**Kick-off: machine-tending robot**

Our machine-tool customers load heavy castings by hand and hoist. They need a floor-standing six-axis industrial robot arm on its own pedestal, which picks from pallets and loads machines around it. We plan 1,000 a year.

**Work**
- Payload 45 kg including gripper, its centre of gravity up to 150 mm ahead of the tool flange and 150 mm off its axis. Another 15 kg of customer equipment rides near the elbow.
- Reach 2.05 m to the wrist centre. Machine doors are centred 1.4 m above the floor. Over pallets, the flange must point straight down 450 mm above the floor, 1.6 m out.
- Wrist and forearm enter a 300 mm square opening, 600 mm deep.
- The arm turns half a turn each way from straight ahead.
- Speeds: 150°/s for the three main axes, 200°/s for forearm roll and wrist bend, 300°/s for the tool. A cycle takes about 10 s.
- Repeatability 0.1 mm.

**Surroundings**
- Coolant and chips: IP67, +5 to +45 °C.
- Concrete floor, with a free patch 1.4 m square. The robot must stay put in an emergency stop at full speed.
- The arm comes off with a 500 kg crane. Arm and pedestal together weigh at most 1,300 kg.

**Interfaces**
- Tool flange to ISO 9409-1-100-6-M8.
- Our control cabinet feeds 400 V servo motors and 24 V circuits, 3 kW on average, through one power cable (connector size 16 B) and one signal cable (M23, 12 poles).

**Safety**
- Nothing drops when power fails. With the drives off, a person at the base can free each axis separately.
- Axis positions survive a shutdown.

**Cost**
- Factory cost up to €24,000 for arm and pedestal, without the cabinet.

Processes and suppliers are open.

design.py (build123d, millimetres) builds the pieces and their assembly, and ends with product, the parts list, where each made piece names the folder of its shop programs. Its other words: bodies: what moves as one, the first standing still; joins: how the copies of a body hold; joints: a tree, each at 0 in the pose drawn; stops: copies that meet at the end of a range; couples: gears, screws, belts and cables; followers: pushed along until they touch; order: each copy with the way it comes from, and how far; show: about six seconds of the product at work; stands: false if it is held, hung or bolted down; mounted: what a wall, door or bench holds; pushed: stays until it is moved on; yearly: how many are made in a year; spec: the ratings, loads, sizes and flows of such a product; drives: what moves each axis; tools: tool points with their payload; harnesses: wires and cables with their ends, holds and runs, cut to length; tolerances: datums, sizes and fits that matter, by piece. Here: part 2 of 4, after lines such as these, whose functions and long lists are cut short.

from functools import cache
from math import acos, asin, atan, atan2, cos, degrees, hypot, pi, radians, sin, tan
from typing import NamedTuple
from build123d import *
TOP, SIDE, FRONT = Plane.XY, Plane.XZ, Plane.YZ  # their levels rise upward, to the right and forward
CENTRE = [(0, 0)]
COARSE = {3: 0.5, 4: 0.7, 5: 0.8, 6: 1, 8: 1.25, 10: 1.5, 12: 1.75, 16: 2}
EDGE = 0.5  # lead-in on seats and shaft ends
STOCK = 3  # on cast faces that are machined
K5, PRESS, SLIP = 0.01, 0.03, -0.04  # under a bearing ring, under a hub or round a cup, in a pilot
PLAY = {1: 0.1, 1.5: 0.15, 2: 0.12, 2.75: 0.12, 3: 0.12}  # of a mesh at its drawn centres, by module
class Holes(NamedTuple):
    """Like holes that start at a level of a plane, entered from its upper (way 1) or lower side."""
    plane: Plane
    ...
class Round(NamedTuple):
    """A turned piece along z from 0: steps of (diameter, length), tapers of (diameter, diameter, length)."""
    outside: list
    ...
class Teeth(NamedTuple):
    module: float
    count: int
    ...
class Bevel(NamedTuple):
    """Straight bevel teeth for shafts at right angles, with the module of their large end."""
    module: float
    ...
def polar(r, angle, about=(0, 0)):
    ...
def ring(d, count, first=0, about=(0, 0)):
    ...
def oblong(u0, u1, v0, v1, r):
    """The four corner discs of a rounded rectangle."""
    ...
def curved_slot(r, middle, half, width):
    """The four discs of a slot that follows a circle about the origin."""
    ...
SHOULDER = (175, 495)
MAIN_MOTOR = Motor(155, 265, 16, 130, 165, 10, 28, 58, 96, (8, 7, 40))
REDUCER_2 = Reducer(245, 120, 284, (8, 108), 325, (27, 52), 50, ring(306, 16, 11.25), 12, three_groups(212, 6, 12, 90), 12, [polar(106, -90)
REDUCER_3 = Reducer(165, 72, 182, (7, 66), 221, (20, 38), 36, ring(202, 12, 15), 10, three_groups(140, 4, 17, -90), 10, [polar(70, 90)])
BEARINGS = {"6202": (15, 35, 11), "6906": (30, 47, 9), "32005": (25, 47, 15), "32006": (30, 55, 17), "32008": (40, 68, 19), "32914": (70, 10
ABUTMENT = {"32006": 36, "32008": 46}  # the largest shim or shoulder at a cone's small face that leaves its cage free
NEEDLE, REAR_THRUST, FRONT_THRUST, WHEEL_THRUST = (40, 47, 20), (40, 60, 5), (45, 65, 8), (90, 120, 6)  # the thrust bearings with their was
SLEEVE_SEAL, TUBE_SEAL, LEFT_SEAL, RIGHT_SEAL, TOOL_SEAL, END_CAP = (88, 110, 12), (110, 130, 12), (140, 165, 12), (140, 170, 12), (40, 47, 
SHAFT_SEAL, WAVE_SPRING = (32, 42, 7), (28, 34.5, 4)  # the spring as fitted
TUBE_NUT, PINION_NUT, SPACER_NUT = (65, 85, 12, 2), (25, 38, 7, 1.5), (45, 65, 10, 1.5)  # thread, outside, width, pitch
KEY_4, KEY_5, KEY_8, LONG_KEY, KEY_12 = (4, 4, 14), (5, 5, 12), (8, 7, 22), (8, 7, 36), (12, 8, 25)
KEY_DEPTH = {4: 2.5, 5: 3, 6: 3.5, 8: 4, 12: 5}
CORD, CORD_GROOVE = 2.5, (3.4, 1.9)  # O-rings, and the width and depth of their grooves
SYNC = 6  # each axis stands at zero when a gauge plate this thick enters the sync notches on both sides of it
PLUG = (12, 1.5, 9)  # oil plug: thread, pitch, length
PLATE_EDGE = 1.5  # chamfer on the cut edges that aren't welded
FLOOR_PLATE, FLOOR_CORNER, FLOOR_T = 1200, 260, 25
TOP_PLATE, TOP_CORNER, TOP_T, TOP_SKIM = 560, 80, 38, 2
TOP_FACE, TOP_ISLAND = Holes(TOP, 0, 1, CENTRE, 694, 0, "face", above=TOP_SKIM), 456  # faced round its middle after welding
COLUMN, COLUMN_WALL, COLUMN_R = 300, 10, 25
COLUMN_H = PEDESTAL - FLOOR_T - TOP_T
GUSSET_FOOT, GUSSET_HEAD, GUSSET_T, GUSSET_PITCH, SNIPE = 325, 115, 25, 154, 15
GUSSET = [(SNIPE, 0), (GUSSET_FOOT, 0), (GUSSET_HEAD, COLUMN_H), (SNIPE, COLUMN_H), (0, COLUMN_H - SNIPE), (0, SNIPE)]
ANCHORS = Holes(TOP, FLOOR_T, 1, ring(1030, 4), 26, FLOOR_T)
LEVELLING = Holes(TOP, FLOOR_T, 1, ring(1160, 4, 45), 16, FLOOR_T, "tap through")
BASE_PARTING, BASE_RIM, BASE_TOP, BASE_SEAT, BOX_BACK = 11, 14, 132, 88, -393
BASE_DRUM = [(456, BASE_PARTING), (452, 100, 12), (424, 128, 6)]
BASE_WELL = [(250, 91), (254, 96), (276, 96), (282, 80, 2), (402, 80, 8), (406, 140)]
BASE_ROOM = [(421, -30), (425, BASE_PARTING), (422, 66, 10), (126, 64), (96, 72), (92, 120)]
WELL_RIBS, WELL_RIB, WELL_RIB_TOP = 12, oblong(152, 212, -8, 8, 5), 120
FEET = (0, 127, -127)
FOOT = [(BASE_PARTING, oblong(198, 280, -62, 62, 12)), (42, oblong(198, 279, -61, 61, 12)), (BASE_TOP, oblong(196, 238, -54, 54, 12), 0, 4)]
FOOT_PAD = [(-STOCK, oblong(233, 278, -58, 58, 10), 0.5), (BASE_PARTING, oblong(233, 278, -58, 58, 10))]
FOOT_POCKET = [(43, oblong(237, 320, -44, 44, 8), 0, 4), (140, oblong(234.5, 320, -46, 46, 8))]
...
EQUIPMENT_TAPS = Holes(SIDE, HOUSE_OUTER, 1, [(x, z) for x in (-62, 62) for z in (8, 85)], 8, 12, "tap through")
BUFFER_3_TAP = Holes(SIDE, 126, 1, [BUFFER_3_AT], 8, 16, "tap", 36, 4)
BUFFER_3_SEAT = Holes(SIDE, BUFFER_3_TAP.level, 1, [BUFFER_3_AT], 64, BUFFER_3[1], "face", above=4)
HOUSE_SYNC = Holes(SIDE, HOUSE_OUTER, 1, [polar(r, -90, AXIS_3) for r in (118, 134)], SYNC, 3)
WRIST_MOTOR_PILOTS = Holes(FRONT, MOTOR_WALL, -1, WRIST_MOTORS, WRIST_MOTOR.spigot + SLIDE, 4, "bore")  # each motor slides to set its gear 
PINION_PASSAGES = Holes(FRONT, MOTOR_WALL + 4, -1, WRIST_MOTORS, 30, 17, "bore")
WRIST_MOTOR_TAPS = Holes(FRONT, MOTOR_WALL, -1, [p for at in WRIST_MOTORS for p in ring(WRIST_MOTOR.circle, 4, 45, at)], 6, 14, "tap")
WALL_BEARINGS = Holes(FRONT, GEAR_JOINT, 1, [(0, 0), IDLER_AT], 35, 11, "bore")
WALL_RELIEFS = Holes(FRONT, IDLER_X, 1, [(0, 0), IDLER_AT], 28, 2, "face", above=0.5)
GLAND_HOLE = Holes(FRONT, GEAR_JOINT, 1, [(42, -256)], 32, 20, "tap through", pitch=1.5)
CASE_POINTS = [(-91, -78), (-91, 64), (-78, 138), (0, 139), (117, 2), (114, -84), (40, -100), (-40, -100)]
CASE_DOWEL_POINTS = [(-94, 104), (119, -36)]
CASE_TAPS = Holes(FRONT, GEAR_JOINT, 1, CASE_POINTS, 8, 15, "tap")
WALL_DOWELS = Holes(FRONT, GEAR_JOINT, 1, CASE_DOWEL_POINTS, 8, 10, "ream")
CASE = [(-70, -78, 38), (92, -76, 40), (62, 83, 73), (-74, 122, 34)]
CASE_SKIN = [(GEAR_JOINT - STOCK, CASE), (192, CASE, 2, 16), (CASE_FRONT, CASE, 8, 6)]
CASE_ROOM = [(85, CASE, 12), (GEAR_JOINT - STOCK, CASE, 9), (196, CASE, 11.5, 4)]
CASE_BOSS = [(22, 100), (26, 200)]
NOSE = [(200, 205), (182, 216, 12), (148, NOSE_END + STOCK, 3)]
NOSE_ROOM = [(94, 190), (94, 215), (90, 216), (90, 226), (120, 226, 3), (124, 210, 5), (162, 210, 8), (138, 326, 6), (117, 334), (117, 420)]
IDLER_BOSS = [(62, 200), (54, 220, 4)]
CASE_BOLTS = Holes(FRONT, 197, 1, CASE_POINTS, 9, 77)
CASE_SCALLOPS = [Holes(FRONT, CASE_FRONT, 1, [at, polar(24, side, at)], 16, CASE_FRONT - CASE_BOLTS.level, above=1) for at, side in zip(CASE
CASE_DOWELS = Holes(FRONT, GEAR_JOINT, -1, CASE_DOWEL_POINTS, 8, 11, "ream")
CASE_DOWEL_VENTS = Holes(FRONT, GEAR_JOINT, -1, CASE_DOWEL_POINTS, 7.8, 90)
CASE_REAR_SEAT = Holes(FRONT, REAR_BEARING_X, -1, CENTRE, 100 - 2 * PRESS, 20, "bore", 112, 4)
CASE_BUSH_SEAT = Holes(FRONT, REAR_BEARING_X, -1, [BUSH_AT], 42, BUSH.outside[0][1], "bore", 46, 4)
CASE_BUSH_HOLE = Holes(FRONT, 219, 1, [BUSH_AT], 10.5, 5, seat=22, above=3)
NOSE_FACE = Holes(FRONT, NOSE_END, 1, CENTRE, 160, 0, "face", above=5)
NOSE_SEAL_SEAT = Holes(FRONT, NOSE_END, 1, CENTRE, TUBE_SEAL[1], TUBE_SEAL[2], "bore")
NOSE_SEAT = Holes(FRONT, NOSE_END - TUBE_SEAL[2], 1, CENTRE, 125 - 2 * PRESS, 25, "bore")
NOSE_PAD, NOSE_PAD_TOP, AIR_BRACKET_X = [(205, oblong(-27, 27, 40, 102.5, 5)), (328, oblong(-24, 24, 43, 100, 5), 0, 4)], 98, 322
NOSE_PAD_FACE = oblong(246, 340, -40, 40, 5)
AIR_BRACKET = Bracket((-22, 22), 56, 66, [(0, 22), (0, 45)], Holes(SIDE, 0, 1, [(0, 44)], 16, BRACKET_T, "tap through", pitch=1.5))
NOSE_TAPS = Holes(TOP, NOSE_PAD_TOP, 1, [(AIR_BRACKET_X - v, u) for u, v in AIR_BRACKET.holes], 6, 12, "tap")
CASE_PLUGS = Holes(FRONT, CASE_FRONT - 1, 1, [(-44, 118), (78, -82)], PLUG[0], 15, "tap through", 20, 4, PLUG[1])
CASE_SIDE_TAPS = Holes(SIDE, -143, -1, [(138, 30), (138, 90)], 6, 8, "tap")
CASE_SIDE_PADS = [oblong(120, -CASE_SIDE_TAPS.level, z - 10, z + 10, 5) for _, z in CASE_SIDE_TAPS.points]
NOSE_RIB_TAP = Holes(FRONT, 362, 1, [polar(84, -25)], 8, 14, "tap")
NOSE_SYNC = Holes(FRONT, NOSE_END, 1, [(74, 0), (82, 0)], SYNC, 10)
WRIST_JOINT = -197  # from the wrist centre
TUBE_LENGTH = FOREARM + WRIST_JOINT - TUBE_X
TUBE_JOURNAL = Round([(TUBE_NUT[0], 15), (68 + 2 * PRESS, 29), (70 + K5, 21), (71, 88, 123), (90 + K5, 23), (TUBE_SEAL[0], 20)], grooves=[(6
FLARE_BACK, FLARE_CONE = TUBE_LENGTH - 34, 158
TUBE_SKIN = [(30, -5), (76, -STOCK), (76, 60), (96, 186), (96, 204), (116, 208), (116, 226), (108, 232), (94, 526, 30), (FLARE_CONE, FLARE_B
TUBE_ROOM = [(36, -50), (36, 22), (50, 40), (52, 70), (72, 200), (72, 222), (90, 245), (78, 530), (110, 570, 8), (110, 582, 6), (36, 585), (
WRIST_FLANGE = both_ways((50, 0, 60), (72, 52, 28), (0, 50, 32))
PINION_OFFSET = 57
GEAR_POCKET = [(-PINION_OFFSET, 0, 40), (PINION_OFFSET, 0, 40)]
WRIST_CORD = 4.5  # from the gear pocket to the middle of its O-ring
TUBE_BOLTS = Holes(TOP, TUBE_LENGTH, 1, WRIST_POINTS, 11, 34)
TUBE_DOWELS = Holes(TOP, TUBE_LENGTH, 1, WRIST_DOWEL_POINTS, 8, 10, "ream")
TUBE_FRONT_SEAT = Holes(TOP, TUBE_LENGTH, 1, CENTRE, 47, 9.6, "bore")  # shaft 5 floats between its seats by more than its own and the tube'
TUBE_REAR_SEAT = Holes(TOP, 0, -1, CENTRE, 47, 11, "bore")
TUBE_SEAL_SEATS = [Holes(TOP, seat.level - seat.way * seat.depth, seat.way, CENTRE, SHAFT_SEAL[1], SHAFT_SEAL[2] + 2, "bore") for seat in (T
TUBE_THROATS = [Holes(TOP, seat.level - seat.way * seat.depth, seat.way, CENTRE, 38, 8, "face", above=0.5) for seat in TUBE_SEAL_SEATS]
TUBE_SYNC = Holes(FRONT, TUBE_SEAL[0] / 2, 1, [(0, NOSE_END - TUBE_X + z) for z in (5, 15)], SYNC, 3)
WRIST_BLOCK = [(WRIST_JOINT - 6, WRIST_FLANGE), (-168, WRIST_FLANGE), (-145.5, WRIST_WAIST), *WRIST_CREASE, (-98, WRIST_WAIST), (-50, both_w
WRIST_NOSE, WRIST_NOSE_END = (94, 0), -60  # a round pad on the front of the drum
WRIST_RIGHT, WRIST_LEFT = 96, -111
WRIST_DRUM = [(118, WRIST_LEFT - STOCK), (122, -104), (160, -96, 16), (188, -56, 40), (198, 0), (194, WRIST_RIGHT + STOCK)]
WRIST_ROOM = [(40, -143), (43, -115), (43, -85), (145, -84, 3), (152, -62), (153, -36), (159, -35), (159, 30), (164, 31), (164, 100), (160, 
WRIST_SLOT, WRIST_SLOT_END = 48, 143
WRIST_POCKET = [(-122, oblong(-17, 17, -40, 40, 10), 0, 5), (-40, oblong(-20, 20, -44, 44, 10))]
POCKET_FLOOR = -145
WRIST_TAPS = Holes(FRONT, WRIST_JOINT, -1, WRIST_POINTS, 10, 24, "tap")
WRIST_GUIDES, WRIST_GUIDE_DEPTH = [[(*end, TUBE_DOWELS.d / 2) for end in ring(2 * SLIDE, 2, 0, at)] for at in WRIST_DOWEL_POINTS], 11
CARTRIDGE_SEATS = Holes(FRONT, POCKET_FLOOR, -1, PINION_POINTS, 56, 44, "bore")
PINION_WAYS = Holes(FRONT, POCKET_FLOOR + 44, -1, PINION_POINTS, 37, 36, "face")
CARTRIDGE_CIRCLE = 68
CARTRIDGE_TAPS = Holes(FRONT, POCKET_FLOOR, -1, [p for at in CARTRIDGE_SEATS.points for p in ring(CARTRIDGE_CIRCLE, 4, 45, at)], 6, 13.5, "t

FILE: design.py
# A wave spring on the front bearing's outer ring holds shaft 6 back against its rear bearing, and takes up the tolerance of the forearm's length
SHAFT_6_SEAT = Holes(FRONT, POCKET_FLOOR, -1, CENTRE, 35, BEARINGS["6202"][2] + WAVE_SPRING[2], "bore")
WRIST_FACE = Holes(SIDE, WRIST_RIGHT, 1, CENTRE, 200, 0, "face", above=14)
SEAL_SHOULDER = 27
WRIST_BORE = Holes(SIDE, WRIST_RIGHT, 1, CENTRE, RIGHT_SEAL[1], WRIST_RIGHT - SEAL_SHOULDER, "bore")
LEFT_SEAL_SEAT = Holes(SIDE, SEAL_SHOULDER, 1, CENTRE, LEFT_SEAL[1], 2 * SEAL_SHOULDER + LEFT_SEAL[2], "bore")
THRUST_SEAT = Holes(SIDE, -85, 1, CENTRE, WHEEL_THRUST[1] + 0.5, 3, "face", above=2)
WRIST_THROAT = Holes(SIDE, THRUST_SEAT.level - THRUST_SEAT.depth, 1, CENTRE, 49, 4, "face", above=0.5)
SIDE_COVER_TAPS = Holes(SIDE, WRIST_RIGHT, 1, ring(182, 10, 18), 5, 13, "tap")
CAP_FACE = Holes(SIDE, WRIST_LEFT, -1, CENTRE, 130, 0, "face", above=5)
CAP_BORE = Holes(SIDE, WRIST_LEFT, -1, CENTRE, 55, WRIST_THROAT.level - WRIST_THROAT.depth - WRIST_LEFT, "bore")
CAP_TAPS = Holes(SIDE, WRIST_LEFT, -1, ring(92, 4, 45), 5, 11, "tap")
WRIST_PLUGS = [Holes(TOP, level, 1, [(0, y)], PLUG[0], 15, "tap through", 20, 100 - level, PLUG[1]) for y, level in ((-56, 95), (56, 88))]
WRIST_SIDE_TAPS = Holes(SIDE, -103, -1, [(-108, z) for z in (-30, -15, 15, 30)], 5, 7, "tap", 10, 5)
WAIST_TAP = Holes(TOP, -52, -1, [(-136, 82)], 8, 10, "tap")
WRIST_SYNC = Holes(TOP, WRIST_DRUM[4][0] / 2, 1, [(0, -38), (0, 38)], SYNC, 3)
SIDE_COVER = Round([(188, 194, 3), (194, 7), (WRIST_BORE.d + SLIP, 9), (60, 2), (40 + K5, 20)], grooves=[(WRIST_BORE.d - 2 * CORD_GROOVE[1], 13, CORD_GROOVE[0])])
SIDE_COVER_DISH = Holes(TOP, 0, -1, CENTRE, 112, 4, "bore")
SIDE_COVER_BOLTS = Holes(TOP, 5, -1, SIDE_COVER_TAPS.points, 5.5, 5, seat=9.5, above=5)
BEARING_CAP = Round([(108, 116, 4), (116, 5), (55 + SLIP, 1.5)])
CAP_HOLLOW = Holes(TOP, BEARING_CAP.length, 1, CENTRE, 46, 6.5, "bore")
CAP_BOLTS = Holes(TOP, 5, -1, CAP_TAPS.points, 5.5, 4, seat=9.5, above=5)
CAP_CORD = 66

# ---- Gears of the wrist
SUN_5_TEETH, INPUT_5_TEETH = Teeth(1.5, 32, 4, 14), Teeth(1.5, 44, 0, 14)
SUN_6_TEETH, INPUT_6_TEETH = Teeth(1.5, 27, 0, 14), Teeth(1.5, 49, 0, 14)
SUN_5 = Round([(35, 4), (SUN_5_TEETH.tip, 14)], [(28, 18)])
SUN_6 = Round([(SUN_6_TEETH.tip, 14), (26, 17), GEAR_6_COLLAR], [(16, 32)])
INPUT_5, INPUT_6 = (Round([(t.tip, 14), (30, 2)], [(18, 16)]) for t in (INPUT_5_TEETH, INPUT_6_TEETH))
INPUT_5_X, INPUT_6_X, CARTRIDGE_X, INPUT_KEY = -193, -177, -153, 8
DRAW_TAP, INPUT_PULLERS = Holes(TOP, 0, -1, CENTRE, 6, 14, "tap"), Holes(TOP, 0, -1, ring(44, 2, 90), 6, INPUT_5_TEETH.width, "tap through")
CARTRIDGE_SPIGOT = CARTRIDGE_SEATS.d + SLIP / 2
CARTRIDGE = Round([(78, 8), (CARTRIDGE_SPIGOT, 41), (CARTRIDGE_SPIGOT, 54, 2)], [(47 - PRESS, 15), (41, 21), (47 - PRESS, 15)], [(55, 8, 2)])
CARTRIDGE_BOLTS = Holes(TOP, 0, -1, ring(CARTRIDGE_CIRCLE, 4, 45), 6.6, CARTRIDGE.outside[0][1])
CROWN_5_PINION, CROWN_6_PINION, HUB_BEVEL_TEETH = Bevel(2.75, 10, 60, 0.4), Bevel(2.75, 10, 50, 0.4), Bevel(3, 18, 27)
CROWN_5, CROWN_6, TOOL_BEVEL_TEETH = (Bevel(b.module, b.mate, b.count, -b.shift) for b in (CROWN_5_PINION, CROWN_6_PINION, HUB_BEVEL_TEETH))
CROWN_5_TOE, CROWN_6_TOE, PINION_HEAD, PINION_NECK, TROUGH = 124, 98, 34, (22, 5), 5


def pinion_blank(seats, start, teeth, wheel, toe):
    """A pinion shaft from its rear end, which lies at start from the cones' apex."""
    heel, cone = -start - wheel.pitch / 2, teeth.tip_taper(PINION_HEAD, toe * tan(teeth.cone(1 + teeth.shift)))
    head = [(31, heel - seats.length), (PINION_HEAD, (wheel.pitch - toe) / 2 - cone[2]), cone]
    return Round(seats.outside + head, grooves=seats.grooves + [(PINION_NECK[0], heel - PINION_NECK[1], PINION_NECK[1])])


def wheel_rim(teeth, back, toe):
    """The turned steps of a crown wheel from its back, which lies so far from the wrist centre, to the small end of its teeth."""
    return [(teeth.pitch, back - PINION_OFFSET - teeth.tip_taper(teeth.pitch, 0)[2]), teeth.tip_taper(teeth.pitch, toe)]


PINION_SHAFT_5 = pinion_blank(Round([(18 + PRESS, 16), (22, 16), (PINION_NUT[0], 11), (25 + K5, 48)], grooves=[(22.5, 40, 3)]), INPUT_5_X, CROWN_5_PINION, CROWN_5, CROWN_5_TOE)
PINION_SHAFT_6 = pinion_blank(Round([(18 + PRESS, 16), (PINION_NUT[0], 11), (25 + K5, 48)], grooves=[(22.5, 24, 3)]), INPUT_6_X, CROWN_6_PINION, CROWN_6, CROWN_6_TOE)
CROWN_5_BACK, CROWN_6_BACK, CROWN_6_HUB, TILT_START = 84, 81, (67, 91), -62
RIM_5 = Round(wheel_rim(CROWN_5, CROWN_5_BACK, CROWN_5_TOE))
WHEEL_5 = Round(RIM_5.outside + [(114, CROWN_5_BACK + TILT_START - RIM_5.length), (90 + SLIP, 4)], [(68 - PRESS, 19), (60, 7)])
WHEEL_5_BOLTS = Holes(TOP, 7, -1, ring(102, 4, -12) + ring(102, 4, 12), 6.6, 15, seat=11, above=7)
# Crown wheel 6 is the left trunnion of axis 5: a tapered bearing draws its back against a wide thrust bearing, so that it can't tip.
# Its keyway cuts right through the collar that bears on the cone shim
RIM_6 = Round([(ABUTMENT["32006"], CROWN_6_HUB[1] - CROWN_6_BACK - 5.5), (WHEEL_THRUST[0], 5.5)] + wheel_rim(CROWN_6, CROWN_6_BACK, CROWN_6_TOE))
WHEEL_6 = RIM_6._replace(inside=[(32, RIM_6.length)])
WHEEL_6_FACE = Holes(TOP, CROWN_6_HUB[1] - CROWN_6_HUB[0], 1, CENTRE, 50, 0, "face", above=2)
HUB_BEVEL_APEX, TOOL_BEVEL_APEX = 108.5, 61
HUB_BEVEL = Round([(30 + K5, 18), (32 + PRESS, 25.5), (40 + K5, 19), (ABUTMENT["32008"], 3.2), (ABUTMENT["32008"], 59, 4), (59, 43.2, 10.3)])
TOOL_BEVEL = Round([(40 + SLIP / 2, 27), (71.6, 84.3, 9.5), (84.3, 61.8, 6.5)], [(25, 43)])
HUB_BEVEL_KEY, TOOL_KEY = 30, 22
TILT_BODY = Round([(118, 23), (140, 12.5), (162, 53), (140, 12.5), (100, 84, 8), (84, 19)])
TILT_ROOM = [(76, -40), (80, 0), (80, 14), (104, 26), (104, 84), (55, 106), (53, 160)]
TILT_PILOT = Holes(TOP, 0, -1, CENTRE, 90, 5, "bore")
TILT_SEAT = Holes(TOP, TILT_BODY.length, 1, CENTRE, 68 - PRESS, 19, "bore")
TILT_THROAT = Holes(TOP, TILT_BODY.length - TILT_SEAT.depth, 1, CENTRE, 61, 7, "bore")
TILT_TAPS = Holes(TOP, 0, -1, WHEEL_5_BOLTS.points, 6, 12, "tap")
TILT_SYNCS = [Holes(SIDE, TILT_BODY.outside[2][0] / 2, 1, ring(length, 2, turn, (0, -TILT_START)), SYNC, 3) for length, turn in ((40, 90), (54, 0))]  # a cross, for axes 5 and 6
THRUST_FACES = (-39, 42)
TILT_POCKET, TILT_POCKET_DEPTH = oblong(*THRUST_FACES, -43, 43, 10.5), 96
TOOL_BORE = Holes(FRONT, 77, 1, [(0, -TILT_START)], NEEDLE[1], 139, "bore", 50, 5)
TOOL_BORE_REAR = Holes(FRONT, -77, -1, [(0, -TILT_START)], END_CAP[0], 16, "bore", 50, 5)
TOOL_SHAFT_X, SPACER_X = -60.5, TOOL_BEVEL.length - TOOL_BEVEL_APEX
# The press fit in the bevel gear carries 500 N m and 40 kN; key and end screw back it up.
TOOL_SHAFT = Round([(24.6, 25 - SLIP, 3), (25 - SLIP, 39.5), (40, 124), (40, 58, 9), (125, 20)])
# The spacer carries nut and thrust bearing into the pocket with 1 to spare; the nut then preloads axis 6.
# The head of a screw keys the spacer to the shaft: a blade from the open side holds the nut by a slot, and the flange is turned.
SPACER = Round([(48, 34), (SPACER_NUT[0], 18), (FRONT_THRUST[0] - 0.1, 7)], [(40.1, 59)], [(42.8, 34, 3)])
SPACER_HOLE = Holes(FRONT, -SPACER.outside[0][0] / 2, -1, [(0, -SPACER_X)], 11, 6)
SPACER_TAP = Holes(FRONT, -19, -1, [(0, -TOOL_SHAFT_X)], 6, 14, "tap", SPACER_HOLE.d, 2)
SHIM, HUB_SHIM, CONE_SHIM, THRUST_SHIM = (40.1, ABUTMENT["32008"], 1), (32.1, 45, 1), (30.1, ABUTMENT["32006"], 1), (90.1, 120, 1)  # chosen at assembly
SHAFT_WASHER = Round([(38, 6)], [(9, 1.5), (9, 18, 4.5)])
# Tool flange to ISO 9409-1-100-6-M8
FLANGE_PILOT = Holes(TOP, TOOL_SHAFT.length, 1, CENTRE, 63, 6, "bore")
FLANGE_TAPS = Holes(TOP, TOOL_SHAFT.length, 1, ring(100, 6, 30), 8, 20, "tap through")
FLANGE_PIN = Holes(TOP, TOOL_SHAFT.length, 1, [(50, 0)], 8, 10, "ream")
FLANGE_SYNC = Holes(TOP, TOOL_SHAFT.length, 1, [(0, 62), (0, 68)], SYNC, 20.5)
FLANGE_HOLLOW = Holes(TOP, TOOL_SHAFT.length - 6, 1, CENTRE, 22, 110, "blind")
TOOL_SHAFT_TAP = Holes(TOP, 0, -1, CENTRE, 8, 18, "tap")


# ---- Sketches

def belt_points(discs, inset=0):
    """Where a belt round the discs (u, v, r), taken anticlockwise, runs onto, over and off each; a negative r is an inside corner."""
    discs = [(u, v, r - inset) for u, v, r in discs]
    normals = [atan2(b[1] - a[1], b[0] - a[0]) - acos((a[2] - b[2]) / hypot(b[0] - a[0], b[1] - a[1])) for a, b in zip(discs, discs[1:] + discs[:1])]
    arcs = []
    for k, (u, v, r) in enumerate(discs):
        wrap = (normals[k] - normals[k - 1]) % (2 * pi) - (2 * pi if r < 0 else 0)
        arcs.append([polar(r, degrees(normals[k - 1] + wrap * t), (u, v)) for t in (0, 0.5, 1)])
    return arcs


def belt(discs, inset=0):
    arcs = belt_points(discs, inset)
    return Face(Wire([e for a, b in zip(arcs, arcs[1:] + arcs[:1]) for e in (Edge.make_three_point_arc(*a), Edge.make_line(a[2], b[0]))]))


def cornered(points):
    """A polygon whose corners (u, v) may carry a radius."""
    face = Face(Wire.make_polygon([p[:2] for p in points]))
    for u, v, r in (p for p in points if len(p) > 2):
        face = face.fillet_2d(r, [face.vertices().sort_by_distance((u, v, 0))[0]])
    return face


def contour(steps, way=1):
    """Points (diameter, z) along turned steps, with a chamfer on each outside corner; way -1 for a bore."""
    points, z = [], 0
    for k, step in enumerate(steps):
        first, last, length = step[0], step[-2], step[-1]
        rise = way * (first - steps[k - 1][-2]) if k else 9
        fall = way * (last - steps[k + 1][0]) if k + 1 < len(steps) else 9
        a, b = (min(EDGE, jump / 2) if jump > 0.4 and len(step) == 2 else 0 for jump in (rise, fall))
        points += [(first - 2 * a * way, z), (first, z + a), (last, z + length - b), (last - 2 * b * way, z + length)]
        z += length
    return [p for p, q in zip(points, [(-1, -1)] + points) if hypot(p[0] - q[0], p[1] - q[1]) > 1e-6]


PRESSURE = radians(20)


def half_tooth(t, r):
    """Half the angle that an involute tooth spans at radius r."""
    involute = lambda a: tan(a) - a
    return (pi / 2 + 2 * t.shift * tan(PRESSURE) - PLAY[t.module] / 2 / t.module) / t.count + involute(PRESSURE) - involute(acos(min(1, t.module * t.count / 2 * cos(PRESSURE) / r)))


def spur_outline(t):
    """Involute teeth, the first of them on +x."""
    root, tip = t.tip / 2 - 2.25 * t.module, t.tip / 2
    foot = max(root, t.module * t.count / 2 * cos(PRESSURE))
    at = lambda k, r, side: polar(r, 360 * k / t.count + side * degrees(half_tooth(t, r)))
    arcs, edges = [(0, 0.1, 0.3), (0.3, 0.6, 1)] if t.count < 60 else [(0, 0.5, 1)], []
    for k in range(t.count):
        for side in (-1, 1):
            edges += [Edge.make_three_point_arc(*(at(k, foot + share * (tip - foot), side) for share in arc)) for arc in arcs]
            edges += [Edge.make_line(at(k, root, side), at(k, foot, side))] if foot > root else []
        edges += [Edge.make_line(at(k, tip, -1), at(k, tip, 1)), Edge.make_line(at(k, root, 1), at(k + 1, root, -1))]
    return Wire(edges)


def bevel_gap(b, size=1):
    """One flank (a spherical involute) and the round root of a tooth gap; size 1 is the large end, and the cones' apex is the origin."""
    base, reach = asin(sin(b.cone()) * cos(PRESSURE)), size * b.module * hypot(b.count, b.mate) / 2
    involute = lambda a: acos(cos(a) / cos(base)) / sin(base) - acos(tan(base) / tan(a))
    half = lambda a: (pi / 2 - 2 * b.shift * tan(PRESSURE) + PLAY[b.module] / 2 / b.module) / b.count + involute(max(a, base)) - involute(b.cone())
    ray = lambda a, turn=0: Vector(*polar(sin(a), degrees(turn)), -cos(a))
    rays = [ray(a, half(a)) for a in (b.cone(b.shift + tenths / 10) for tenths in (-8, -7, -6, -4, -1, 3, 7, 11))]
    flank = Edge.make_spline([r * reach / r.dot(ray(b.cone())) for r in rays])
    foot = flank @ 0
    return flank, Edge.make_tangent_arc(foot, -(flank % 0), (foot.X, -foot.Y, foot.Z))


# ---- Features

def spun(points, plane=TOP, at=(0, 0), hollow=False):
    """A body of revolution through points (diameter, level, corner radius)."""
    ends = [] if hollow else [(0, points[-1][1]), (0, points[0][1])]
    section = cornered([(p[0] / 2, *p[1:]) for p in list(points) + [e for e in ends if e not in points]])
    return plane.location * Pos(*at) * Solid.revolve(Plane.XZ * section, 360, Axis.Z)


def rod(d, start, end, plane=TOP, at=(0, 0)):
    return plane.location * Pos(*at, min(start, end)) * Solid.make_cylinder(d / 2, abs(end - start))


def prism(face, start, end, plane=TOP):
    return Solid.extrude(plane.offset(start) * face, plane.z_dir * (end - start))


def stack(rows, plane=TOP):
    """A drafted body lofted through rows (level, discs, inset, radius of the blend at that level)."""
    solid = Solid.make_loft([Pos(0, 0, row[0]) * belt(*row[1:3]).outer_wire() for row in rows], ruled=True)
    for level, _, _, radius in (row for row in rows if len(row) > 3):
        solid = solid.fillet(radius, [e for e in solid.edges() if all(abs((e @ t).Z - level) < 1e-4 for t in (0, 0.5, 1))])
    return plane.location * solid


def eased(rows, inset, blend=12):
    """Rows for a stack whose first end and creases are rounded off."""
    def mix(*shares):
        return sum(s * row[0] for s, row in shares), [tuple(sum(s * row[1][k][i] for s, row in shares) for i in range(3)) for k in range(len(rows[0][1]))]

    lead = blend / 3 / (rows[1][0] - rows[0][0])
    out = [(*rows[0], inset + blend / 2), (*mix((1 - lead, rows[0]), (lead, rows[1])), inset)]
    for before, row, after in zip(rows, rows[1:], rows[2:]):
        for t in (0, 0.5, 1):
            a, b = (1 - t) ** 2 * blend / (row[0] - before[0]), t * t * blend / (after[0] - row[0])
            out.append((*mix((a, before), (1 - a - b, row), (b, after)), inset))
    return out + [(*rows[-1], inset)]


def cut(*tools):
    add(list(tools), mode=Mode.SUBTRACT, clean=False)


def turn(piece):
    """The revolved blank with its bore and grooves."""
    add(spun(contour(piece.outside) + contour(piece.inside, -1)[::-1], hollow=bool(piece.inside)))
    for root, start, width in piece.grooves:
        cut(spun([(root, start), (root + 12, start), (root + 12, start + width), (root, start + width)], hollow=True))


def pitch_of(holes):
    return holes.pitch or COARSE[holes.d]


def pilot_of(holes):
    """The drill that goes before a tap or reamer, and how deep its full diameter runs."""
    if "tap" in holes.kind:
        return round(holes.d - pitch_of(holes) + 0.01, 1), holes.depth + 2 * pitch_of(holes)
    return (holes.d - 0.2, holes.depth + 1.5) if holes.kind == "ream" else (holes.d, holes.depth)


def drill(*patterns):
    """Holes with their spot faces, lead-ins and drill points."""
    tools = []
    for h in patterns:
        mouth = [(h.seat, h.above), (h.seat, 0)] if h.seat else [(h.d, h.above + 1)]
        if h.kind in ("bore", "ream", "dowel"):
            mouth = (mouth if h.seat else [(h.d + 2 * EDGE, 0.5)]) + [(h.d + 2 * EDGE, 0), (h.d, -EDGE)]
        elif h.seat:
            mouth.append((h.d, 0))
        points = mouth + [(h.d, -h.depth - ("through" in h.kind))]
        if h.kind in ("drilled", "tap", "ream", "blind", "dowel"):
            d, depth = pilot_of(h)
            points += [(d, -h.depth), (d, -depth)] * (d < h.d) + [(0, -depth - d / 2 * tan(radians(20)))]
        tools += [place * spun(points) for place in h.places()]
    cut(*tools)


def notch(*marks):
    """Cuts of an end mill that runs between two points."""
    for h in marks:
        cut(prism(belt([(*at, h.d / 2) for at in h.points]), h.level - h.way * h.depth, h.level + h.way * (h.above + 1), h.plane))


def hob(t):
    """Teeth in place of the blank's rim."""
    hub, end = t.tip - 5 * t.module, t.start + t.width
    cut(spun([(hub, t.start), (t.tip + 2, t.start), (t.tip + 2, end), (hub, end)], hollow=True))
    extrude(Pos(0, 0, t.start) * Face(spur_outline(t), [Wire.make_circle(hub / 2)]), t.width, dir=(0, 0, 1), clean=False)


def bevel(b, apex):
    """Tooth gaps that run to an apex on the z axis, the first of them on +x."""
    sections = []
    for size in (0.7 if b.shift else 0.5, 1.03):
        flank, root = bevel_gap(b, size)
        other = flank.mirror(SIDE)
        lid = Edge.make_three_point_arc(flank @ 1, 0.75 * (flank @ 1 + other @ 1) - 0.5 * (root @ 0.5), other @ 1)
        sections.append(Pos(0, 0, apex) * Wire([root, flank, lid, other]))
    gap = Solid.make_loft(sections, ruled=True)
    cut(*(Rot(0, 0, 360 * k / b.count) * gap for k in range(b.count)))


def key_slot(key, middle):
    width, _, length = key
    return [(0, middle - (length - width) / 2, width / 2), (0, middle + (length - width) / 2, width / 2)]


def key_floor(key, d):
    return d / 2 - KEY_DEPTH[key[0]]


def keyway_top(key, d):
    return key_floor(key, d) + key[1] + 0.3


def keyseat(key, d, *middles):
    cut(*(prism(belt(key_slot(key, z)), key_floor(key, d), d / 2 + 1, FRONT) for z in middles))


def keyway(key, piece):
    cut(Solid.make_box(keyway_top(key, piece.inside[-1][0]), key[0], piece.length, Plane((0, -key[0] / 2, 0))))


def cord_groove(d, level, way):
    width, depth = CORD_GROOVE
    return spun([(d - width, level), (d + width, level), (d + width, level + way * depth), (d - width, level + way * depth)], hollow=True)


def wedge(start, end, half, plane=TOP):
    """What lies between two levels on the middle plane, drafted to both sides of it."""
    fall = half / 50
    return prism(cornered([(start, 0), (start + fall, -half), (end - fall, -half), (end, 0), (end - fall, half), (start + fall, half)]), -half, half, plane)


def peg(at, root, tip, d=PEG):
    return spun([(d + abs(tip - root) * 0.04, root), (d, tip, 3)], SIDE, at)


# ---- Pedestal

def cut_corners(side, corner):
    a, b = side / 2, side / 2 - corner
    return [(a, -b), (a, b), (b, a), (-b, a), (-a, b), (-a, -b), (-b, -a), (b, -a)]


def make_floor_plate():
    with BuildPart() as plate:
        with BuildSketch():
            Polygon(*cut_corners(FLOOR_PLATE, FLOOR_CORNER), align=None)
        extrude(amount=FLOOR_T)
        chamfer(plate.edges().group_by(Axis.Z)[-1], PLATE_EDGE)
        drill(ANCHORS, LEVELLING)
    return plate.part


def make_column():
    with BuildPart() as column:
        with BuildSketch():
            RectangleRounded(COLUMN, COLUMN, COLUMN_R)
            RectangleRounded(COLUMN - 2 * COLUMN_WALL, COLUMN - 2 * COLUMN_WALL, COLUMN_R - COLUMN_WALL, mode=Mode.SUBTRACT)
        extrude(amount=COLUMN_H)
    return column.part


def make_gusset():
    with BuildPart() as gusset:
        with BuildSketch():
            Polygon(*GUSSET, align=None)
        extrude(amount=GUSSET_T)
        chamfer(gusset.edges().group_by(SortBy.LENGTH)[-1], PLATE_EDGE)
    return gusset.part


def make_top_plate():
    with BuildPart() as plate:
        with BuildSketch():
            Polygon(*cut_corners(TOP_PLATE, TOP_CORNER), align=None)
        extrude(amount=-TOP_T)
        chamfer(plate.edges().filter_by(TOP), PLATE_EDGE)
        with BuildSketch():
            Circle(TOP_ISLAND / 2)
        extrude(amount=TOP_SKIM)
        drill(PEDESTAL_TAPS, PEDESTAL_GUIDES, PEDESTAL_VENTS)
    return plate.part


def make_guide_sleeve():
    with BuildPart() as sleeve:
        turn(GUIDE_SLEEVE)
    return sleeve.part


# ---- Base

@cache
def base_skin():
    with BuildPart() as skin:
        add(spun(BASE_DRUM))
        add(stack(BOX))
        add([Rot(0, 0, foot) * stack(FOOT) for foot in FEET])
        add([Rot(0, 0, foot) * stack(FOOT_PAD) for foot in FEET])
        cut(spun(BASE_WELL), *(Rot(0, 0, foot) * stack(FOOT_POCKET) for foot in FEET))
        rib = stack([(76, WELL_RIB), (WELL_RIB_TOP, WELL_RIB, 1.5, 3)])
        add([Rot(0, 0, 360 * k / WELL_RIBS) * rib for k in range(WELL_RIBS)])
        add([spun(RIM_BOSS, at=at) for at in RIM_TAPS.points])
        add(stack([(BASE_PARTING, OIL_CHANNEL, -1.5), (BASE_FLAT.level, OIL_CHANNEL, 0, 3)]))
    return skin.part


@cache
def base_room():
    with BuildPart() as room:
        add(spun(BASE_ROOM))
        add(stack(BOX_ROOM))
        add(prism(belt(BOX_WINDOW, STOCK), -420, -370, FRONT))
    return room.part


def make_base():
    skin, room = base_skin(), base_room()
    with BuildPart() as base:
        add(skin)
        cut(room)
        cut(rod(700, -2 * STOCK, 0), prism(belt(BASE_OUTLINE, -3), 1, BASE_RIM), rod(700, BOX_BACK - 20, BOX_BACK, FRONT))
        cut(prism(belt(STOP_SLOT), STOP_SLOT_FLOOR, BASE_TOP + 1), prism(belt(BASE_GUIDE_SLOT), 0, BASE_GUIDE.depth), prism(belt(BOX_WINDOW), BOX_BACK, BOX_BACK + BOX_WALL, FRONT))
        drill(FOOT_HOLES, BASE_GUIDE, BASE_FACE, BASE_PILOT, BASE_SEAL_SEAT, BASE_BOLTS, BASE_DOWEL, BASE_CLAMP_TAPS, *WELL_DRAINS, BELLY_TAPS, PANEL_TAPS, EARTH_TAP, STOP_AXLE)
        drill(OIL_PORT, BASE_PLUG, OIL_WAY, FOOT_TAPS, RIM_TAPS)
        cut(cord_groove(RIM_CORD, BASE_SEAT, -1), Pos(*OIL_PORT.points[0]) * cord_groove(OIL_PORT_CORD, BASE_SEAT, -1))
        notch(BASE_SYNC, BASE_FLAT)
    return base.part


def make_stop_pin():
    with BuildPart() as pin:
        turn(STOP_PIN)
        drill(STOP_EYE)
    return pin.part


def make_base_cover():
    with BuildPart() as cover:
        extrude(belt(BASE_OUTLINE, -1), SHEET)
        drill(BELLY_HOLES)
    return cover.part


def make_harness_bracket():
    with BuildPart() as bracket:
        extrude(belt(HARNESS_BRACKET), HARNESS_BRACKET_T)
        drill(BELLY_CLAMP_TAPS, STUD_HOLES, EARTH_BAR_TAPS)
    return bracket.part


def make_glide_sheet():
    with BuildPart() as sheet:
        with BuildSketch():
            Circle(GLIDE_D / 2)
            split(bisect_by=FRONT.offset(GLIDE_BACK))
        extrude(amount=GLIDE_T)
    return sheet.part


def make_base_gasket():
    with BuildPart() as gasket:
        extrude(belt(BASE_OUTLINE, -1), FOAM)
        extrude(belt(BELLY_OPENING), FOAM, mode=Mode.SUBTRACT)
        drill(BELLY_HOLES._replace(d=GASKET_SPACER[1]))
    return gasket.part


def power_cutout():
    (u, v), (width, height) = POWER_AT, POWER_CUTOUT
    return oblong(u - width / 2, u + width / 2, v - height / 2, v + height / 2, 2)

def make_connector_plate():
    with BuildPart() as plate:
        extrude(belt(PANEL), PANEL_T)
        extrude(belt(power_cutout()), PANEL_T, mode=Mode.SUBTRACT)
        drill(PANEL_HOLES, POWER_TAPS, SIGNAL_HOLE, SIGNAL_TAPS, STANDOFF_TAPS, BUTTON_HOLES, GUARD_TAPS, STRAP_TAPS, PLATE_EARTH_TAP)
    return plate.part


def make_button_guard():
    with BuildPart() as guard:
        extrude(belt(GUARD), GUARD_T)
        drill(FINGER_HOLES, GUARD_HOLES)
    return guard.part


def make_plate_gasket():
    with BuildPart() as gasket:
        extrude(belt(PANEL), FOAM)
        extrude(belt(PANEL_OPENING), FOAM, mode=Mode.SUBTRACT)
        drill(PANEL_HOLES._replace(d=GASKET_SPACER[1]))
    return gasket.part


def bare_board(size, holes):
    with BuildPart() as board:
        with BuildSketch():
            Rectangle(*size)
            with Locations(*holes):
                Circle(1.6, mode=Mode.SUBTRACT)
        extrude(amount=BOARD_T)
    return board.part


def make_measurement_board():
    return bare_board(MEASURE_BOARD, MEASURE_POINTS)


def make_brake_release_board():
    return bare_board(BRAKE_BOARD, BRAKE_POINTS)


def make_battery_strap():
    a, b, h, t = BATTERY[0] / 2, BATTERY[1] / 2 + 1, BATTERY[2], STRAP_T
    leg = [(STRAP_SPAN / 2, 0), (STRAP_SPAN / 2, t), (a + t, t, t), (a + t, h + t, 2 * t), (0, h + t), (0, h), (a, h, t), (a, 0, 2 * t)]
    tab = [(b + t, h + t - STRAP_TAB), (b + t, h + t, 2 * t), (0, h + t), (0, h), (b, h, t), (b, h + t - STRAP_TAB)]
    with BuildPart() as strap:
        for section, plane in ((leg, SIDE), (tab, FRONT)):
            with PolarLocations(0, 2):
                add(prism(cornered(section), -STRAP_WIDTH / 2, STRAP_WIDTH / 2, plane))
        drill(STRAP_HOLES)
    return strap.part


def angle_bracket(b):
    t, r = BRACKET_T, BRACKET_R
    with BuildPart() as angle:
        add(prism(cornered([(0, 0, r + t), (b.foot, 0), (b.foot, t), (t, t, r), (t, b.upright), (0, b.upright)]), *b.span, FRONT))
        drill(b.bolts, b.taps)
    return angle.part


def make_head_bracket():
    return angle_bracket(HEAD_BRACKET)


def make_shelf_bracket():
    return angle_bracket(SHELF_BRACKET)


def make_air_bracket():
    return angle_bracket(AIR_BRACKET)


# ---- Turning frame

@cache
def frame_skin():
    tray = stack([(220, TRAY), (260, TRAY)]) & (prism(cornered(TRAY_SECTION), -300, 100, FRONT) + rod(*TRAY_ROOT))
    with BuildPart() as skin:
        add(spun(SKIRT))
        add(stack(NECK_SKIN, SIDE))
        add([spun(HEAD_RING, SIDE, SHOULDER), spun(HEAD_PAD, SIDE, SHOULDER), spun(HEAD_BEAD, SIDE, SHOULDER, hollow=True)])
        add([stack(MOTOR_1_BOSS, SIDE), stack([(-109, HEAD_BADGE, 1.5), (-104, HEAD_BADGE)], SIDE)])
        add(tray)
        add(stack([(44, WEB), (55, WEB, 1, 3)], SIDE))
        add(stack([(-188, LIFT_PAD, 3, 5), (-160, LIFT_PAD)], SIDE))
        add([stack([(-half, rib, 0.5, 4), (0, rib), (half, rib, 0.5, 4)], SIDE) for rib, half in ((STOP_LUG, 16), (SYNC_POST, 10), (LIFT_EAR, 10))])
        add([stack(STOP_BUTTRESS, SIDE), peg(PAD_PLUG.points[0], -75, PAD_PLUG.level - STOCK, 34)])
        cut(stack([(-11, LIFT_SLOT, -0.5), (0, LIFT_SLOT), (11, LIFT_SLOT, -0.5)], SIDE))
        add(peg(EAR_TAP.points[0], -5, EAR_TAP.level, 26))
        add([stack([(root, lug, (root - STOP_2_TIP) / 50), (STOP_2_TIP, lug, 0, 3)], SIDE) for lug, root in zip(STOP_2_LUGS, (46, 0))])
        add(stack([(24, STOP_2_BACKING, -2, 4), (52, STOP_2_BACKING, -3)], SIDE))
        add([peg(at, -95, HEAD_LEFT - STOCK, 32) for at in HEAD_PLUGS.points])
        add(stack([(48, NECK_BOSS, -0.5), (NECK_PLUG.level + STOCK, NECK_BOSS, 0, 2)], SIDE))
        add(stack([(HEAD_LEFT - STOCK, HEAD_BRACKET_PAD, 1.5), (0, HEAD_BRACKET_PAD, -1)], SIDE))
    return skin.part


@cache
def frame_rooms():
    """The oil chambers of axes 1 and 2."""
    with BuildPart() as lower:
        add(spun(GEAR_ROOM_1))
        add(spun(PINION_ROOM, at=MOTOR_1_AT))
    with BuildPart() as upper:
        add(stack(NECK_ROOM, SIDE))
        cut(spun(HEAD_RING, SIDE, SHOULDER), *(peg(at, -110, -80, 26) for at in MOTOR_2_TAPS.points), stack([(-110, HEAD_BRACKET_PAD, -1), (-80, HEAD_BRACKET_PAD, 0, 3)], SIDE))
        add(spun([(120, -150), (124, -113), (124, -20), (278, -20), (278, 63), (274, 100)], SIDE, SHOULDER))
    return lower.part, upper.part


def make_frame():
    skin, rooms = frame_skin(), frame_rooms()
    with BuildPart() as frame:
        add(skin)
        cut(*rooms, prism(belt(SHELF_SEAT), SHELF_SEAT_END, 240, SIDE), rod(900, HEAD_FLAT, HEAD_FLAT + 10))
        cut(prism(belt(MOTOR_1_FACE), MOTOR_1_SEAT, MOTOR_1_SEAT + 8), prism(belt(HEAD_BRACKET_PAD, -4), HEAD_LEFT - 6, HEAD_LEFT, SIDE))
        drill(FRAME_FACE, FRAME_PILOT, FRAME_TAPS, SLEEVE_SEAT, MOTOR_1_PILOT, MOTOR_1_TAPS, DECK_PLUG, PAD_PLUG, TRAY_DRAINS, TRAY_SEATS, TRAY_TAPS, SHELF_TAPS)
        drill(HEAD_FACE, HEAD_PILOT, HEAD_TAPS, MOTOR_2_FACE, MOTOR_2_PILOT, MOTOR_2_TAPS, HEAD_PLUGS, NECK_PLUG, LIFT_TAPS, EAR_TAP, WEB_HOLES, HEAD_BRACKET_TAPS)
        notch(*FRAME_SYNCS)
    return frame.part


def make_cable_sleeve():
    with BuildPart() as sleeve:
        turn(CABLE_SLEEVE)
    return sleeve.part


def make_guide_tube():
    with BuildPart() as tube:
        with BuildLine(FRONT):
            FilletPolyline((0, 0), (0, GUIDE_REACH), (GUIDE_REACH, GUIDE_REACH), radius=GUIDE_R)
        with BuildSketch():
            Circle(GUIDE_D / 2)
            Circle(GUIDE_BORE / 2, mode=Mode.SUBTRACT)
        sweep()
    return tube.part


def spur_gear(blank, teeth, key, pullers=None):
    with BuildPart() as gear:
        turn(blank)
        keyway(key, blank)
        if pullers:
            drill(pullers)
        hob(teeth)
    return gear.part


def make_axis_1_pinion():
    return spur_gear(PINION_1, PINION_1_TEETH, MAIN_MOTOR.key)


# ---- Lower arm

def screw_windows(reducer, about, first, width):
    """Curved windows in the outer wall, one over each group of screws."""
    r = hypot(*reducer.output_points[0])
    half = (first - degrees(atan2(*reducer.output_points[0][::-1]))) % 360
    window = curved_slot(r, 0, half, width)
    body = stack([(165, window, 1), (ARM_PARTING, window), (ARM_OUTER + 30, window, 2)])
    return [SIDE.location * Pos(*about) * Rot(0, 0, first + 120 * k) * body for k in range(3)]


@cache
def arm_skin():
    with BuildPart() as skin:
        add(stack(BEAM_SKIN, SIDE))
        add([spun(HUB_2, SIDE), spun(HUB_3, SIDE, ELBOW)])
        cut(spun([(110, 120), *HUB_3[1::-1]], SIDE, ELBOW))
        add([stack(STOP_BLOCK, SIDE), stack([(170, SYNC_PAD, 0.4), (ARM_PARTING, SYNC_PAD), (194, SYNC_PAD, 0.4)], SIDE)])
        add([spun(STOP_3_PEG, SIDE, at) for at in STOP_3_POINTS])
        add([peg(at, 225, ARM_LUG_LEVEL + 2, 22) for at in ARM_LUGS])
        add([stack(rows, SIDE) for rows in (*STOP_WINGS, [(ARM_SYNCS[1].level, ELBOW_SYNC_PAD), (140, ELBOW_SYNC_PAD, -1)])])
        add([stack([(ARM_INNER - ARM_RELIEF, pad, -rim), (ARM_INNER + 1, pad, -rim - 3)], SIDE) for pad, rim in [(ARM_BADGE, 0)] + [(window, ARM_RIM) for window in ARM_WINDOWS]])
        add(spun([(46, EDGE_BUFFER[0] - 14), (42, EDGE_BUFFER[0])], FRONT, (-ARM_PARTING, EDGE_BUFFER[1])))
    return skin.part


@cache
def arm_room():
    with BuildPart() as room:
        add(stack(BEAM_ROOM, SIDE))
        cut(spun(HUB_3_PAD, SIDE, ELBOW))
        add(screw_windows(REDUCER_2, (0, 0), 90, 34) + screw_windows(REDUCER_3, ELBOW, -90, 30))
        for window in ARM_WINDOWS:
            add(stack([(100, window, 1.5), (155, window)], SIDE))
    return room.part


def make_lower_arm():
    skin, room = arm_skin(), arm_room()
    with BuildPart() as arm:
        add(skin)
        cut(room, rod(100, SYNC_FACE - 10, SYNC_FACE, at=(0, -ARM_PARTING)))
        drill(ARM_FACE_2, ARM_FACE_3, ARM_PILOT_2, ARM_PILOT_3, ARM_BOLTS_2, ARM_BOLTS_3, ARM_DOWEL_2, ARM_DOWEL_3)
        drill(ARM_CENTRES, ARM_DRAINS, ARM_LUG_TAPS, ARM_CLAMP_TAPS, *ARM_BUFFERS)
        notch(*ARM_SYNCS)
    return arm.part


# ---- Upper arm

@cache
def elbow_skin(wall=0):
    """The faceted hood that arm house and cover are cut from; with a wall, the room inside it."""
    with BuildPart() as skin:
        for rows in (HOOD, BULGE):
            add(stack(eased([(x + wall / (k + 1), discs) for k, (x, discs) in enumerate(rows)], wall), FRONT))
        if not wall:
            fillet([e for e in skin.edges(Select.NEW) if e.center().X < GEAR_JOINT and e.center().Y > CREASE_FROM[0] and e.center().Z > CREASE_FROM[1]], CREASE_R)
    return skin.part


@cache
def house_skin():
    hood, wall = elbow_skin(), prism(cornered([(x, y) for y, x in MOTOR_WALL_SECTION]), -400, 300)
    with BuildPart() as skin:
        add(wall)
        add(prism(belt(oblong(-200, GEAR_JOINT, -400, 300, 10)), HOUSE_INNER, HOUSE_OUTER, SIDE))
        cut(rod(900, HOUSE_OUTER, ARM_PARTING, SIDE))
        add(hood, mode=Mode.INTERSECT)
        add(wall & prism(belt(CASE), 0, CASE_FRONT, FRONT) & rod(900, HOUSE_PARTING, ARM_PARTING, SIDE))
        add(spun(DRUM_3, SIDE, AXIS_3))
        add(peg(BUFFER_3_AT, 80, BUFFER_3_TAP.level + 2, 44))
    return skin.part


def make_arm_house():
    skin = house_skin()
    with BuildPart() as house:
        add(skin)
        cut(spun(GEAR_ROOM_3, SIDE, AXIS_3))
        cut(prism(cornered(MOTOR_WALL_BACK), MOTOR_WALL - 12, MOTOR_WALL, FRONT), rod(900, GEAR_JOINT, GEAR_JOINT + 20, FRONT))
        floor, top = BUFFER_3_SEAT.level - BUFFER_3_SEAT.depth, BUFFER_3_SEAT.level + BUFFER_3_SEAT.above
        cut(spun([(BUFFER_3_POST, floor), (BUFFER_3_SEAT.d, floor), (BUFFER_3_SEAT.d, top), (BUFFER_3_POST, top)], SIDE, BUFFER_3_AT, hollow=True))
        drill(HOUSE_FACE, HOUSE_PILOT, HOUSE_TAPS, MOTOR_3_FACE, MOTOR_3_PILOT, MOTOR_3_TAPS, *DRUM_PLUGS, EQUIPMENT_TAPS, BUFFER_3_TAP)
        drill(WRIST_MOTOR_PILOTS, PINION_PASSAGES, WRIST_MOTOR_TAPS, WALL_BEARINGS, WALL_RELIEFS, GLAND_HOLE, CASE_TAPS, WALL_DOWELS, *COVER_TAPS)
        notch(HOUSE_SYNC, *DRUM_FLATS)
    return house.part


@cache
def cover_skin():
    hood = elbow_skin()
    with BuildPart() as skin:
        add(hood)
        cut(*(stack(COVER_POCKET, plane) for plane in COVER_SCREWS))
    return skin.part


@cache
def cover_room():
    hollow = elbow_skin(COVER_WALL)
    with BuildPart() as room:
        add(hollow)
        cut(*(stack(COVER_BOSS, plane) for plane in COVER_SCREWS))
    return room.part


@cache
def cover_shell():
    skin, room = cover_skin(), cover_room()
    with BuildPart() as cover:
        add(skin)
        add(Solid.make_box(400, 400, 800, Plane((MOTOR_WALL - FOAM_GAP - 400, FOAM_GAP - HOUSE_INNER, -400))), mode=Mode.INTERSECT)
        cut(room, prism(belt(COVER_DRAIN), COVER_DRAIN_LEVEL, HOUSE_INNER, SIDE))
    return cover.part


def make_elbow_cover():
    shell = cover_shell()
    with BuildPart() as cover:
        add(shell)
        drill(*COVER_HOLES)
    return cover.part


def make_front_gasket():
    rim = cover_shell().faces().sort_by(Axis.X)[-1]
    with BuildPart() as gasket:
        extrude(FRONT.offset(MOTOR_WALL - FOAM_GAP).to_local_coords(rim), FOAM, dir=(0, 0, 1))
        drill(Holes(TOP, 0, -1, [at[:2] for at in COVER_POINTS], COVER_SPACER[1], FOAM))
    return gasket.part


def make_side_gasket():
    rim = cover_shell().faces().sort_by(Axis.Y)[0]
    with BuildPart() as gasket:
        extrude(SIDE.offset(HOUSE_INNER - FOAM_GAP).to_local_coords(rim), FOAM, dir=(0, 0, 1))
        split(bisect_by=FRONT.offset(MOTOR_WALL_SECTION[1][1]), keep=Keep.BOTTOM)
    return gasket.part


@cache
def case_skin():
    with BuildPart() as skin:
        add(stack(CASE_SKIN, FRONT))
        add([spun(NOSE, FRONT), spun(IDLER_BOSS, FRONT, IDLER_AT), stack(NOSE_PAD, FRONT)])
        add([stack([(GEAR_JOINT - STOCK, pad, -0.4), (150, pad, 0.3, 4)], FRONT) for pad in CASE_SIDE_PADS])
        add(spun([(30, 205), (24, NOSE_RIB_TAP.level, 3)], FRONT, NOSE_RIB_TAP.points[0]))
    return skin.part


@cache
def case_room():
    with BuildPart() as room:
        add(stack(CASE_ROOM, FRONT))
        cut(*(spun(CASE_BOSS, FRONT, at) for at in CASE_POINTS + CASE_DOWEL_POINTS))
        add(spun(NOSE_ROOM, FRONT))
        cut(spun(IDLER_BOSS, FRONT, IDLER_AT))
    return room.part


def make_gear_case():
    skin, room = case_skin(), case_room()
    with BuildPart() as case:
        add(skin)
        cut(room)
        cut(rod(600, GEAR_JOINT - 10, GEAR_JOINT, FRONT), prism(belt(NOSE_PAD_FACE), NOSE_PAD_TOP, NOSE_PAD_TOP + 8))
        drill(CASE_BOLTS, CASE_DOWELS, CASE_DOWEL_VENTS, CASE_REAR_SEAT, CASE_BUSH_SEAT, CASE_BUSH_HOLE, NOSE_FACE, NOSE_SEAL_SEAT, NOSE_SEAT, NOSE_TAPS, CASE_PLUGS, CASE_SIDE_TAPS, NOSE_RIB_TAP)
        notch(NOSE_SYNC, *CASE_SCALLOPS)
    return case.part


def motor_pinion(blank, teeth):
    with BuildPart() as pinion:
        turn(blank)
        drill(SHANK_HOLE)
        hob(teeth)
    return pinion.part


def make_axis_4_pinion():
    return motor_pinion(PINION_4, PINION_4_TEETH)


def make_axis_5_pinion():
    return motor_pinion(PINION_5, PINION_5_TEETH)


def make_axis_6_pinion():
    return motor_pinion(PINION_6, PINION_6_TEETH)


def make_countershaft():
    with BuildPart() as shaft:
        turn(IDLER_SHAFT)
        keyseat(KEY_5, 18, IDLER_KEY)
        hob(IDLER_TEETH)
    return shaft.part


def make_eccentric_bush():
    width, depth = BUSH_SLOT
    with BuildPart() as bush:
        turn(BUSH)
        drill(BUSH_SEAT, BUSH_RELIEF)
        with BuildSketch(TOP.offset(BUSH.length)):
            Rectangle(BUSH.outside[0][0], width)
        extrude(amount=-depth, mode=Mode.SUBTRACT)
    return bush.part


def make_counter_gear():
    return spur_gear(IDLER_WHEEL, IDLER_WHEEL_TEETH, KEY_5)


def make_axis_4_gear():
    return spur_gear(GEAR_4, GEAR_4_TEETH, KEY_12, GEAR_4_PULLERS)


def make_axis_5_gear():
    return spur_gear(GEAR_5, GEAR_5_TEETH, KEY_4)


def make_axis_6_gear():
    return spur_gear(GEAR_6, GEAR_6_TEETH, KEY_5)

# ---- Forearm

@cache
def tube_skin():
    with BuildPart() as skin:
        add(stack([(FLARE_BACK - 10, WRIST_FLANGE, 4), (FLARE_BACK + 12, WRIST_FLANGE), (TUBE_LENGTH + 10, WRIST_FLANGE)]))
        add(wedge(FLARE_BACK - 4.5, TUBE_LENGTH + 5, 130, Plane.ZY), mode=Mode.INTERSECT)
        add(spun(TUBE_SKIN))
    return skin.part


def make_forearm_tube():
    skin, journal = tube_skin(), TUBE_JOURNAL.length
    width, depth = CORD_GROOVE
    with BuildPart() as tube:
        add(skin)
        cut(spun([(200, -10), (200, journal + 7), (TUBE_SEAL[0], journal + 7), (TUBE_SEAL[0], journal - 2)]), rod(300, TUBE_LENGTH, TUBE_LENGTH + 10))
        turn(TUBE_JOURNAL)
        cut(spun(TUBE_ROOM), spun([(FLARE_CONE + 4, FLARE_BACK), (300, FLARE_BACK), (300, FLARE_BACK - 8), (FLARE_CONE + 4, FLARE_BACK - 8)], hollow=True))
        cut(prism(belt(GEAR_POCKET, -WRIST_CORD - width / 2) - belt(GEAR_POCKET, -WRIST_CORD + width / 2), TUBE_LENGTH - depth, TUBE_LENGTH))
        keyseat(KEY_12, 68, TUBE_KEY)
        drill(TUBE_BOLTS, TUBE_DOWELS, TUBE_FRONT_SEAT, TUBE_REAR_SEAT, *TUBE_SEAL_SEATS, *TUBE_THROATS)
        notch(TUBE_SYNC)
    return tube.part


def make_axis_5_shaft():
    root, start, width = SHAFT_5_GROOVE
    with BuildPart() as shaft:
        turn(SHAFT_5)
        cut(rod(root, start, start + width))
        keyseat(KEY_4, 28, *SHAFT_5_KEYS)
    return shaft.part


def make_axis_6_shaft():
    with BuildPart() as shaft:
        turn(SHAFT_6)
        keyseat(KEY_5, 16, *SHAFT_6_KEYS)
    return shaft.part


def make_axis_5_front_gear():
    return spur_gear(SUN_5, SUN_5_TEETH, KEY_4)


def make_axis_6_front_gear():
    return spur_gear(SUN_6, SUN_6_TEETH, KEY_5)


# ---- Wrist

@cache
def wrist_skin():
    with BuildPart() as skin:
        add(stack(WRIST_BLOCK, FRONT))
        add(wedge(WRIST_JOINT - 5, 0, 130), mode=Mode.INTERSECT)
        add([spun(WRIST_DRUM, SIDE), peg(WRIST_NOSE, 0, WRIST_NOSE_END, 20)])
    return skin.part


@cache
def wrist_room():
    half, far = WRIST_SLOT / 2, 250
    with BuildPart() as room:
        add(spun([(far - 4, -half), (far, 0), (far - 4, half)], SIDE))
        ends = [(*polar(reach, angle), 4) for reach, angle in ((20, 180), (190, WRIST_SLOT_END), (190, -WRIST_SLOT_END))]
        cut(stack([(-half - 1, ends, -0.8), (0, ends), (half + 1, ends, -0.8)], SIDE))
        add([spun(WRIST_ROOM, SIDE), stack(WRIST_POCKET, FRONT)])
    return room.part


def make_wrist_housing():
    skin, room = wrist_skin(), wrist_room()
    with BuildPart() as housing:
        add(skin)
        cut(room)
        cut(rod(300, WRIST_JOINT - 10, WRIST_JOINT, FRONT), prism(belt(GEAR_POCKET), WRIST_JOINT - 1, POCKET_FLOOR, FRONT))
        cut(*(prism(belt(slot), WRIST_JOINT - 1, WRIST_JOINT + WRIST_GUIDE_DEPTH, FRONT) for slot in WRIST_GUIDES))
        drill(WRIST_TAPS, CARTRIDGE_SEATS, PINION_WAYS, CARTRIDGE_TAPS, SHAFT_6_SEAT)
        drill(WRIST_FACE, WRIST_BORE, LEFT_SEAL_SEAT, THRUST_SEAT, WRIST_THROAT, SIDE_COVER_TAPS, CAP_FACE, CAP_BORE, CAP_TAPS, *WRIST_PLUGS, WRIST_SIDE_TAPS, WAIST_TAP)
        notch(WRIST_SYNC)
    return housing.part


def make_wrist_side_cover():
    with BuildPart() as cover:
        turn(SIDE_COVER)
        drill(SIDE_COVER_DISH, SIDE_COVER_BOLTS)
    return cover.part


def make_bearing_cap():
    with BuildPart() as cap:
        turn(BEARING_CAP)
        cut(cord_groove(CAP_CORD, BEARING_CAP.length - BEARING_CAP.outside[-1][1], -1))
        drill(CAP_HOLLOW, CAP_BOLTS)
    return cap.part


def make_cartridge():
    with BuildPart() as cartridge:
        turn(CARTRIDGE)
        drill(CARTRIDGE_BOLTS)
    return cartridge.part


def pinion_shaft(blank, teeth, start):
    with BuildPart() as shaft:
        turn(blank)
        keyseat(KEY_5, 18, INPUT_KEY)
        drill(DRAW_TAP)
        bevel(teeth, -start)
    return shaft.part


def make_axis_5_pinion_shaft():
    return pinion_shaft(PINION_SHAFT_5, CROWN_5_PINION, INPUT_5_X)


def make_axis_6_pinion_shaft():
    return pinion_shaft(PINION_SHAFT_6, CROWN_6_PINION, INPUT_6_X)


def make_axis_5_input_gear():
    return spur_gear(INPUT_5, INPUT_5_TEETH, KEY_5, INPUT_PULLERS)


def make_axis_6_input_gear():
    return spur_gear(INPUT_6, INPUT_6_TEETH, KEY_5, INPUT_PULLERS)


def trough(hub, rim, tips):
    return spun([(hub, tips - TROUGH), (rim, tips - TROUGH), (rim, tips), (hub, tips)], hollow=True)


def make_axis_5_crown_wheel():
    with BuildPart() as wheel:
        turn(WHEEL_5)
        cut(trough(WHEEL_5.outside[2][0], CROWN_5_TOE, RIM_5.length))
        drill(WHEEL_5_BOLTS)
        bevel(CROWN_5, CROWN_5_BACK - PINION_OFFSET)
    return wheel.part


def make_axis_6_crown_wheel():
    with BuildPart() as wheel:
        turn(WHEEL_6)
        cut(trough(WHEEL_6_FACE.d, CROWN_6_TOE, WHEEL_6.length))
        drill(WHEEL_6_FACE)
        keyway(KEY_8, WHEEL_6)
        bevel(CROWN_6, CROWN_6_HUB[1] - PINION_OFFSET)
    return wheel.part


def make_hub_bevel_gear():
    with BuildPart() as gear:
        turn(HUB_BEVEL)
        keyseat(KEY_8, 32, HUB_BEVEL_KEY)
        drill(TOOL_SHAFT_TAP)
        bevel(HUB_BEVEL_TEETH, HUB_BEVEL_APEX)
    return gear.part


def make_tool_bevel_gear():
    with BuildPart() as gear:
        turn(TOOL_BEVEL)
        keyway(LONG_KEY, TOOL_BEVEL)
        bevel(TOOL_BEVEL_TEETH, TOOL_BEVEL_APEX)
    return gear.part
